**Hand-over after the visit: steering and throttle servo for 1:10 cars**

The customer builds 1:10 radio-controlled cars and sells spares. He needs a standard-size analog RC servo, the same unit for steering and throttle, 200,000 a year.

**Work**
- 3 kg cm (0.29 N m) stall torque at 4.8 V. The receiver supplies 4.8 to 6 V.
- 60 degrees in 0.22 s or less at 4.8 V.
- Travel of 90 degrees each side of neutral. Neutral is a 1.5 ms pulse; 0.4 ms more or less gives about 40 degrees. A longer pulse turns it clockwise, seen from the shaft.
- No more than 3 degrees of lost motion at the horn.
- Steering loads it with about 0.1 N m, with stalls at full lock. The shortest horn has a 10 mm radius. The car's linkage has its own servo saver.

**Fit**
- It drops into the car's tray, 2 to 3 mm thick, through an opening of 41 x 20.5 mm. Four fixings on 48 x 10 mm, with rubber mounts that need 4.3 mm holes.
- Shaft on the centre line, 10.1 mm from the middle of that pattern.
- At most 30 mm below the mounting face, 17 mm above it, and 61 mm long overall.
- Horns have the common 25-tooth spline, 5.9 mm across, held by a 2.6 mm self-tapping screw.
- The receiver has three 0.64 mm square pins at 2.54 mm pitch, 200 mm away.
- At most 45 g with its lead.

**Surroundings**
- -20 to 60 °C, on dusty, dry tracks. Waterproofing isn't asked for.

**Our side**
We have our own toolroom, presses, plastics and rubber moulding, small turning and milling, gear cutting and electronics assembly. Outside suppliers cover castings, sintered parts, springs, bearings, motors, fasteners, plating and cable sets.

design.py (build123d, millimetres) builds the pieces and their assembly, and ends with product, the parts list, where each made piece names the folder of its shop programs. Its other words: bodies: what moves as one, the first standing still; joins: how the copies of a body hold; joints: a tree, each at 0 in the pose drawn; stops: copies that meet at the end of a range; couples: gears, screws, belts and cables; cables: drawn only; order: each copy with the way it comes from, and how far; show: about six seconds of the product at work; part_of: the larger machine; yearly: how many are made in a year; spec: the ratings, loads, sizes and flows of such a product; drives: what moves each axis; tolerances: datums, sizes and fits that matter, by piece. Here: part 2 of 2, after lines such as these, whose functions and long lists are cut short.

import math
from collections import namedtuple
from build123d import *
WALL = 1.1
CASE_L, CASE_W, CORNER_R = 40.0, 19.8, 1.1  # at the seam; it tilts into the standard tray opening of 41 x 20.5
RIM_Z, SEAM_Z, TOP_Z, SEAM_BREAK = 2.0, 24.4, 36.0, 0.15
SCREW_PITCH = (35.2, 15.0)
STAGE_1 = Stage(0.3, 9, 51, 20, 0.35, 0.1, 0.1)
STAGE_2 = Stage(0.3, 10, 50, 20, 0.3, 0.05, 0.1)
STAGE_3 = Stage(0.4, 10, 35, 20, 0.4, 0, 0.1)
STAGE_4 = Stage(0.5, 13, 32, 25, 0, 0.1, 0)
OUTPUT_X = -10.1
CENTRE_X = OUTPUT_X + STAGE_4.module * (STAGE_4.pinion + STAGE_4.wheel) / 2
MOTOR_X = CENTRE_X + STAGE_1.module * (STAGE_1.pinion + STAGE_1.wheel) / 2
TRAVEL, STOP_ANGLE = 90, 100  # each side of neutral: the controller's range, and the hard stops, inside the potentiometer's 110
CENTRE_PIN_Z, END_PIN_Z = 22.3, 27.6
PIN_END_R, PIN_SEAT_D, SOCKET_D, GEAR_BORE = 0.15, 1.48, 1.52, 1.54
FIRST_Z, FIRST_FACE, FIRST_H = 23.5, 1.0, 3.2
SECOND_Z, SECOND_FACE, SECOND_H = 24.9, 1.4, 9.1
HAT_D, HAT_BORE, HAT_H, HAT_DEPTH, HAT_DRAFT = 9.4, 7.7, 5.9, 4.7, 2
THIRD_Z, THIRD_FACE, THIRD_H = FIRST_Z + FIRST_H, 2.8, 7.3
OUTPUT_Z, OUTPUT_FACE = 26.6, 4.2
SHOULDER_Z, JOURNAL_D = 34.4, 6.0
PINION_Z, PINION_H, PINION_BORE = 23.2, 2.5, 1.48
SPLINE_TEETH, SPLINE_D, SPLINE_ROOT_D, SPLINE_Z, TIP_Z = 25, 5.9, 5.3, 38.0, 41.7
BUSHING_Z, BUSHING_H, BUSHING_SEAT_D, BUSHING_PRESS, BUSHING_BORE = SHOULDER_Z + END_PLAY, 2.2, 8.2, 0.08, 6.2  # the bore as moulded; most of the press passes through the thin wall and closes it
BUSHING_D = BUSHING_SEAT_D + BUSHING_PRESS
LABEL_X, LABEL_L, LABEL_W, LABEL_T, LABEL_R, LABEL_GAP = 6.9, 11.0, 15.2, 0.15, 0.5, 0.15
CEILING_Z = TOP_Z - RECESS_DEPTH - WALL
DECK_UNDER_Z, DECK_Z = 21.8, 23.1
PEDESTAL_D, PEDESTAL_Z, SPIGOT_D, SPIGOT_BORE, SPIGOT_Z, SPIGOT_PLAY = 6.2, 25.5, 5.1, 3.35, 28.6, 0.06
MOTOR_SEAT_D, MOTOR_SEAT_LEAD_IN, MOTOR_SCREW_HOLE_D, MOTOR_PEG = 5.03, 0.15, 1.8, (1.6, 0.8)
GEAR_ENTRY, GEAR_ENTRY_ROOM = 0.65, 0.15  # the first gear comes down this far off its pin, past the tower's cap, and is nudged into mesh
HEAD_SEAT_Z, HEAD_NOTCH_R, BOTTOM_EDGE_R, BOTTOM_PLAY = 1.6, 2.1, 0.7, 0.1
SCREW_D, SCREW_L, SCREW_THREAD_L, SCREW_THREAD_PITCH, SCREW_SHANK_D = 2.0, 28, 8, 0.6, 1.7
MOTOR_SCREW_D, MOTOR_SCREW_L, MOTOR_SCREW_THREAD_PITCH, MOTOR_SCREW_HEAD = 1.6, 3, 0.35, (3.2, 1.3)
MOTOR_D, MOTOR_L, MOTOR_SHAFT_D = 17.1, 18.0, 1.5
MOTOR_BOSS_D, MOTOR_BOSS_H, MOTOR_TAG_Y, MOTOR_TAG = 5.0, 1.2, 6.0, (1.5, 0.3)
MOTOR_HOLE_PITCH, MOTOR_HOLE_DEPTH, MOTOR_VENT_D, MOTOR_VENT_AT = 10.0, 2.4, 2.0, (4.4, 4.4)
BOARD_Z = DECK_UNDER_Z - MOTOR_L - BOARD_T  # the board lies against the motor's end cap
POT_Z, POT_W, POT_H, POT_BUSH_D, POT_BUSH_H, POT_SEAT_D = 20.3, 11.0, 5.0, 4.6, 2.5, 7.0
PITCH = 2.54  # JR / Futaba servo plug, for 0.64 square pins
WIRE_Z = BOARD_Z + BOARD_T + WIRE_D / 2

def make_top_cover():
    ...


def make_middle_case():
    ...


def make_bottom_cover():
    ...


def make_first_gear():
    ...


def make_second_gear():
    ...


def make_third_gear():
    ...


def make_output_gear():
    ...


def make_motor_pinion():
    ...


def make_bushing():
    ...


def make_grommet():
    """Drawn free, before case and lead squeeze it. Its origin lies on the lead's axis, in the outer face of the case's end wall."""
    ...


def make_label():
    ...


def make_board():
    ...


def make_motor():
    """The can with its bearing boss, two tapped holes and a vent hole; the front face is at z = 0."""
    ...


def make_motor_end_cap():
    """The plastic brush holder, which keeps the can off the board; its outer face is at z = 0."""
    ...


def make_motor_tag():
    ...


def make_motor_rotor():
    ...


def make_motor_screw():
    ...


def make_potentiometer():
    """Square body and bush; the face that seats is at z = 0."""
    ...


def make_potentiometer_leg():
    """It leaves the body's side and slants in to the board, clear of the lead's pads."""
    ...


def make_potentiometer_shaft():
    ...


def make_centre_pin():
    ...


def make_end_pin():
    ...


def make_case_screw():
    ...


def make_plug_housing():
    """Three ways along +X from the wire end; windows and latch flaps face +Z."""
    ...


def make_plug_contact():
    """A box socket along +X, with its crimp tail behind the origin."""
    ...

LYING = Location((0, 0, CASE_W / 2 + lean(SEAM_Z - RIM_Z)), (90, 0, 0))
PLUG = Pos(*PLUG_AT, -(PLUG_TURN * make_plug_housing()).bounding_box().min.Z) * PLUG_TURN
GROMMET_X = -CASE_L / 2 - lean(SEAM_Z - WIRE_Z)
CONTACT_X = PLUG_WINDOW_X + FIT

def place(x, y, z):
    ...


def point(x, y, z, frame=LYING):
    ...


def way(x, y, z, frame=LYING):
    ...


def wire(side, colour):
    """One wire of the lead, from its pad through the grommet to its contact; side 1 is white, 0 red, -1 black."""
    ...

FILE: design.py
if __name__ == "__main__":
    screw, leg, contact = make_case_screw(), make_potentiometer_leg(), make_plug_contact()
    motor_screw, tag = make_motor_screw(), make_motor_tag()
    assembly = Compound(children=[
        LYING * make_middle_case(),  # Middle case-1
        LYING * make_top_cover(),  # Top cover-1
        LYING * make_bottom_cover(),  # Bottom cover-1
        place(LABEL_X, 0, TOP_Z - LABEL_T) * make_label(),  # Label-1
        *[place(0, 0, HEAD_SEAT_Z) * corner * Rot(180, 0, 0) * screw for corner in GridLocations(*SCREW_PITCH, 2, 2)],  # Case screw
        place(OUTPUT_X, 0, OUTPUT_Z) * make_output_gear(),  # Output gear-1
        place(OUTPUT_X, 0, BUSHING_Z) * make_bushing(),  # Bushing-1
        place(CENTRE_X, 0, THIRD_Z) * make_third_gear(),  # Third gear-1
        place(MOTOR_X, 0, SECOND_Z) * make_second_gear(),  # Second gear-1
        place(CENTRE_X, 0, FIRST_Z) * make_first_gear(),  # First gear-1
        place(CENTRE_X, 0, CENTRE_PIN_Z) * make_centre_pin(),  # Centre pin-1
        place(MOTOR_X, 0, END_PIN_Z) * make_end_pin(),  # End pin-1
        place(MOTOR_X, 0, PINION_Z) * make_motor_pinion(),  # Motor pinion-1
        place(MOTOR_X, 0, DECK_UNDER_Z) * make_motor(),  # Motor-1
        place(MOTOR_X, 0, DECK_UNDER_Z) * make_motor_rotor(),  # Motor rotor-1
        place(MOTOR_X, 0, DECK_UNDER_Z - MOTOR_L) * make_motor_end_cap(),  # Motor end cap-1
        *[place(MOTOR_X, side * MOTOR_TAG_Y, DECK_UNDER_Z - MOTOR_L) * tag for side in (1, -1)],  # Motor tag
        *[place(MOTOR_X, side * MOTOR_HOLE_PITCH / 2, DECK_Z) * motor_screw for side in (1, -1)],  # Motor screw
        place(OUTPUT_X, 0, POT_Z) * make_potentiometer(),  # Potentiometer-1
        place(OUTPUT_X, 0, POT_Z) * make_potentiometer_shaft(),  # Potentiometer shaft-1
        *[place(OUTPUT_X, side * PITCH, POT_Z) * leg for side in (1, 0, -1)],  # Potentiometer leg
        place(0, 0, BOARD_Z) * make_board(),  # Board-1
        place(GROMMET_X, 0, WIRE_Z) * make_grommet(),  # Grommet-1
        PLUG * make_plug_housing(),  # Plug housing-1
        *[PLUG * Pos(CONTACT_X, side * PITCH, 0) * contact for side in (1, 0, -1)],  # Plug contact
    ])

UP, DOWN = way(0, 0, 1), way(0, 0, -1)
MOTOR = "brushed DC motor RF-020, 6 V, 18600 rpm free at 0.08 A, stall 2.4 mN m at 0.97 A"
POTENTIOMETER = "servo potentiometer 5 kohm, 11 mm square, 220 degrees, flatted shaft"
SERVO_PLUG = "JR servo plug, 3 ways at 2.54 mm, 3 A, crimped on a 26 AWG lead"
STALL_TORQUE, HORN_R = 380, 10  # N mm at 6 V; the shortest usual horn
PIN_SEAT_BAND, BUSHING_SEAT_BAND, BUSHING_BAND = [-0.055, 0.01], [-0.06, 0.03], [-0.04, 0.05]  # each press stays tight at its limits
BUSHING_BORE_BAND, JOURNAL_BAND = [0, 0.08], [-0.08, 0]
SCREWS = [f"Case screw-{k}" for k in (1, 2, 3, 4)]
TAGS = [f"Motor tag-{k}" for k in (1, 2)]
LEGS = [f"Potentiometer leg-{k}" for k in (1, 2, 3)]
CONTACTS = [f"Plug contact-{k}" for k in (1, 2, 3)]

product = {
    "name": "Standard analog RC servo, 3 kg cm",
    "yearly": 200000,
    "pieces": {
        "Middle case": {"folder": "middle_case", "material": "ABS", "finish": "#303033 plastic"},
        "Top cover": {"folder": "top_cover", "material": "ABS", "finish": "#303033 plastic"},
        "Bottom cover": {"folder": "bottom_cover", "material": "ABS", "finish": "#303033 plastic"},
        "Label": {"folder": "label", "material": "PET", "finish": "black plastic"},
        "Output gear": {"folder": "output_gear", "material": "acetal (POM)", "finish": "white plastic"},
        "Third gear": {"folder": "third_gear", "material": "PA6-GF30", "finish": "black plastic"},
        "Second gear": {"folder": "second_gear", "material": "acetal (POM)", "finish": "white plastic"},
        "First gear": {"folder": "first_gear", "material": "PA6", "finish": "white plastic"},
        "Bushing": {"folder": "bushing", "material": "PA6", "finish": "white plastic"},
        "Motor pinion": {"folder": "motor_pinion", "material": "brass C360", "finish": "brass"},
        "Grommet": {"folder": "grommet", "material": "rubber NBR", "finish": "black rubber"},
        "Board": {"folder": "board", "material": "FR4", "finish": "green plastic"},
        "Centre pin": {"bought": "needle roller 1.5 x 12.8, hardened and ground", "material": "bearing steel 100Cr6", "finish": "steel"},
        "End pin": {"bought": "needle roller DIN 5402 1.5 x 7.8, hardened and ground", "material": "bearing steel 100Cr6", "finish": "steel"},
        "Case screw": {"bought": "thread-forming screw for plastics 2 x 28, small pan head, cross recess", "material": "cold-heading steel C10C", "finish": "nickel",
                       "threads": [{"male": True, "d": SCREW_D, "pitch": -SCREW_THREAD_PITCH, "from": [0, 0, SCREW_THREAD_L - SCREW_L], "to": [0, 0, -SCREW_L]}]},
        "Motor screw": {"bought": "ISO7045 M1.6x3"},
        "Motor": {"bought": MOTOR, "material": "steel", "finish": "zinc steel", "grams": 16,
                  "threads": [{"male": False, "d": MOTOR_SCREW_D, "pitch": MOTOR_SCREW_THREAD_PITCH, "from": [0, y, 0], "to": [0, y, -MOTOR_HOLE_DEPTH]}
                              for y in (MOTOR_HOLE_PITCH / 2, -MOTOR_HOLE_PITCH / 2)]},
        "Motor end cap": {"bought": MOTOR, "material": "PA6-GF30", "finish": "black plastic"},
        "Motor tag": {"bought": MOTOR, "material": "brass C260", "finish": "tin"},
        "Motor rotor": {"bought": MOTOR, "material": "steel", "finish": "steel", "grams": 0.3},
        "Potentiometer": {"bought": POTENTIOMETER, "material": "PBT-GF30", "finish": "black plastic", "grams": 1.8},
        "Potentiometer shaft": {"bought": POTENTIOMETER, "material": "PBT-GF30", "finish": "black plastic", "grams": 0.2},
        "Potentiometer leg": {"bought": POTENTIOMETER, "material": "brass C260", "finish": "tin"},
        "Plug housing": {"bought": SERVO_PLUG, "material": "PA6", "finish": "#303033 plastic", "grams": 0.2},
        "Plug contact": {"bought": SERVO_PLUG, "material": "phosphor bronze", "finish": "nickel", "grams": 0.1},
    },
    "bodies": {
        "case": ["Middle case-1"],
        "output": ["Output gear-1", "Potentiometer shaft-1"],
        "third gear": ["Third gear-1"],
        "second gear": ["Second gear-1"],
        "first gear": ["First gear-1"],
        "rotor": ["Motor rotor-1", "Motor pinion-1"],
    },
    # The output gear turns the potentiometer's shaft by its flats, which crush ribs grip; the case screws form their own threads
    "joins": [
        ["Motor pinion-1", "Motor rotor-1", "press"],
        ["Centre pin-1", "Middle case-1", "press"],
        ["End pin-1", "Middle case-1", "press"],
        ["Bushing-1", "Top cover-1", "press"],
        *[[lead, "Board-1", "solder"] for lead in TAGS + LEGS],
        ["Potentiometer-1", "Middle case-1", "snap"],
        ["Label-1", "Top cover-1", "glue"],
    ],
    "joints": [
        {"name": "output", "type": "hinge", "on": "case", "moves": "output", "at": point(OUTPUT_X, 0, SPIGOT_Z), "axis": UP, "range": [-TRAVEL, TRAVEL]},
        {"name": "third gear", "type": "hinge", "on": "case", "moves": "third gear", "at": point(CENTRE_X, 0, THIRD_Z + THIRD_H / 2), "axis": UP},
        {"name": "second gear", "type": "hinge", "on": "case", "moves": "second gear", "at": point(MOTOR_X, 0, SECOND_Z + HAT_H), "axis": UP},
        {"name": "first gear", "type": "hinge", "on": "case", "moves": "first gear", "at": point(CENTRE_X, 0, FIRST_Z + FIRST_H / 2), "axis": UP},
        {"name": "rotor", "type": "hinge", "on": "case", "moves": "rotor", "at": point(MOTOR_X, 0, DECK_UNDER_Z), "axis": UP},
    ],
    "stops": [{"joint": "output", "at": end, "between": ["Output gear-1", "Top cover-1"]} for end in (-STOP_ANGLE, STOP_ANGLE)],
    "couples": [
        {"follows": "third gear", "drive": "output", "ratio": -STAGE_4.wheel / STAGE_4.pinion, "between": ["Third gear-1", "Output gear-1"]},
        {"follows": "second gear", "drive": "third gear", "ratio": -STAGE_3.wheel / STAGE_3.pinion, "between": ["Second gear-1", "Third gear-1"]},
        {"follows": "first gear", "drive": "second gear", "ratio": -STAGE_2.wheel / STAGE_2.pinion, "between": ["First gear-1", "Second gear-1"]},
        {"follows": "rotor", "drive": "first gear", "ratio": -STAGE_1.wheel / STAGE_1.pinion, "between": ["Motor pinion-1", "First gear-1"]},
    ],
    # At the 6 V stall, on nominal centres, no acetal tooth root bears over 38 MPa, and no glass-filled one over 55.
    # The rated torque is for steering duty: as in all servos of this class, nothing guards the motor against a long stall
    "drives": [{"joint": "output", "by": ["Motor-1", "Motor rotor-1"], "rated": 0.1, "peak": STALL_TORQUE / 1000, "speed": 400}],
    # Supply: one rail of 4.8 to 6 V from the receiver, 8 mA idle, 0.17 A running, 1 A stalled; red (+) and black (ground) to J1 on the board.
    # Command: white, a pulse of 1 to 2 ms every 20 ms, to J1 and the controller U1.
    # Motor: the full bridge Q3 to Q6 (4 A MOSFETs), through the motor's own tags, soldered into the board; R14 and R1 read its back voltage either way.
    # Potentiometer: on U1's 2.5 V reference, wiper to U1, through its own legs. There is no brake, fuse or stop button.
    # Sense, seen from the shaft: plus on the motor's tag at M+ turns motor and output clockwise, which raises the wiper; a longer pulse turns that way.
    "cables": [wire(1, "white"), wire(0, "red"), wire(-1, "black")],
    # The potentiometer is clipped in by a ram on its body, with its shaft at mid travel. The board goes on last and is soldered in place,
    # so its joints bear no strain; then a 1.5 ms pulse is applied and the trimmer RV2 is set until the output stands at neutral.
    # The lead comes with its plug crimped on, drawn through the grommet and soldered to the board; teeth, pins and journals are greased
    "order": [
        {"group": "motor", "steps": [
            {"put": ["Motor-1", "Motor rotor-1", "Motor end cap-1", *TAGS]},
            {"put": ["Motor pinion-1"], "from": UP, "travel": 5},
        ]},
        {"group": "lid", "steps": [
            {"put": ["Top cover-1"]},
            {"put": ["Bushing-1"], "from": DOWN, "travel": 15},
        ]},
        {"put": ["Middle case-1"]},
        {"put": ["Potentiometer-1", "Potentiometer shaft-1", *LEGS], "from": DOWN, "travel": 35},
        {"put": ["@motor"], "from": DOWN, "travel": 28},
        {"put": ["Motor screw-1", "Motor screw-2"], "from": UP, "travel": 12},
        {"put": ["First gear-1"], "path": [way(0, 0, 1), way(-GEAR_ENTRY, 0, 0), way(0, 0, 10)]},
        {"put": ["Centre pin-1", "End pin-1"], "from": UP, "travel": 12},
        {"put": ["Second gear-1"], "from": UP, "travel": 12},
        {"put": ["Output gear-1"], "from": UP, "travel": 12},
        {"put": ["Third gear-1"], "from": UP, "travel": 16},
        {"put": ["@lid"], "from": UP, "travel": 20},
        {"put": ["Board-1"], "from": DOWN, "travel": 8},
        {"put": ["Grommet-1"], "from": DOWN, "travel": 10},
        {"put": ["Bottom cover-1"], "from": DOWN, "travel": 8},
        {"put": SCREWS, "from": DOWN, "travel": 30},
        {"put": ["Label-1"], "from": UP, "travel": 8},
        {"put": ["Plug housing-1", *CONTACTS], "from": [0, 0, 1], "travel": 20},
    ],
    "show": [
        {"move": {"output": 40}, "seconds": 0.8},
        {"move": {"output": -40}, "seconds": 1.2},
        {"move": {"output": TRAVEL}, "seconds": 1.4},
        {"move": {"output": -TRAVEL}, "seconds": 1.8},
        {"move": {"output": 0}, "seconds": 1},
    ],
    "tolerances": {
        "Middle case": {"datums": [[0, CASE_W / 2 - WALL / 2, SEAM_Z], [CENTRE_X + PIN_SEAT_D / 2, 0, DECK_Z]], "features": [
            {"at": [MOTOR_X, 0, DECK_UNDER_Z + WALL], "d": MOTOR_SEAT_D, "position": 0.12},
            {"at": [CENTRE_X, 0, DECK_Z], "d": PIN_SEAT_D, "size": PIN_SEAT_BAND},
            {"at": [MOTOR_X, 0, END_PIN_Z + WALL], "d": PIN_SEAT_D, "size": PIN_SEAT_BAND, "position": 0.12},
            {"at": [OUTPUT_X, 0, PEDESTAL_Z + WALL], "d": SPIGOT_D, "position": 0.12}]},
        "Top cover": {"datums": [[0, CASE_W / 2 - WALL / 2, SEAM_Z], [CENTRE_X + SOCKET_D / 2, 0, CEILING_Z - WALL]], "features": [
            {"at": [MOTOR_X, 0, CEILING_Z], "d": SOCKET_D, "position": 0.12},
            {"at": [OUTPUT_X, 0, BUSHING_Z + BUSHING_H / 2], "d": BUSHING_SEAT_D, "size": BUSHING_SEAT_BAND, "position": 0.12}]},
        "Bushing": {"features": [{"at": [BUSHING_D / 2, 0, BUSHING_H / 2], "size": BUSHING_BAND}, {"at": [BUSHING_BORE / 2, 0, BUSHING_H / 2], "size": BUSHING_BORE_BAND}]},
        "Output gear": {"features": [{"at": [JOURNAL_D / 2, 0, BUSHING_Z + BUSHING_H / 2 - OUTPUT_Z], "size": JOURNAL_BAND}]},
    },
    "part_of": "radio-controlled model car",
    "spec": {
        "grams": 40, "volts": 6, "celsius": [-20, 60],
        "loads": [{"joint": "output", "newton_metres": STALL_TORQUE / 1000},
                  {"on": "Output gear-1", "newtons": STALL_TORQUE / HORN_R, "way": way(0, 1, 0), "at": point(OUTPUT_X, 0, TIP_Z - WALL)}],
        "work": [{"drive": "rotor", "by": "motor", "out": "output", "travel": 2 * TRAVEL, "newtons": STALL_TORQUE, "rated": 2.4}],
    },
}
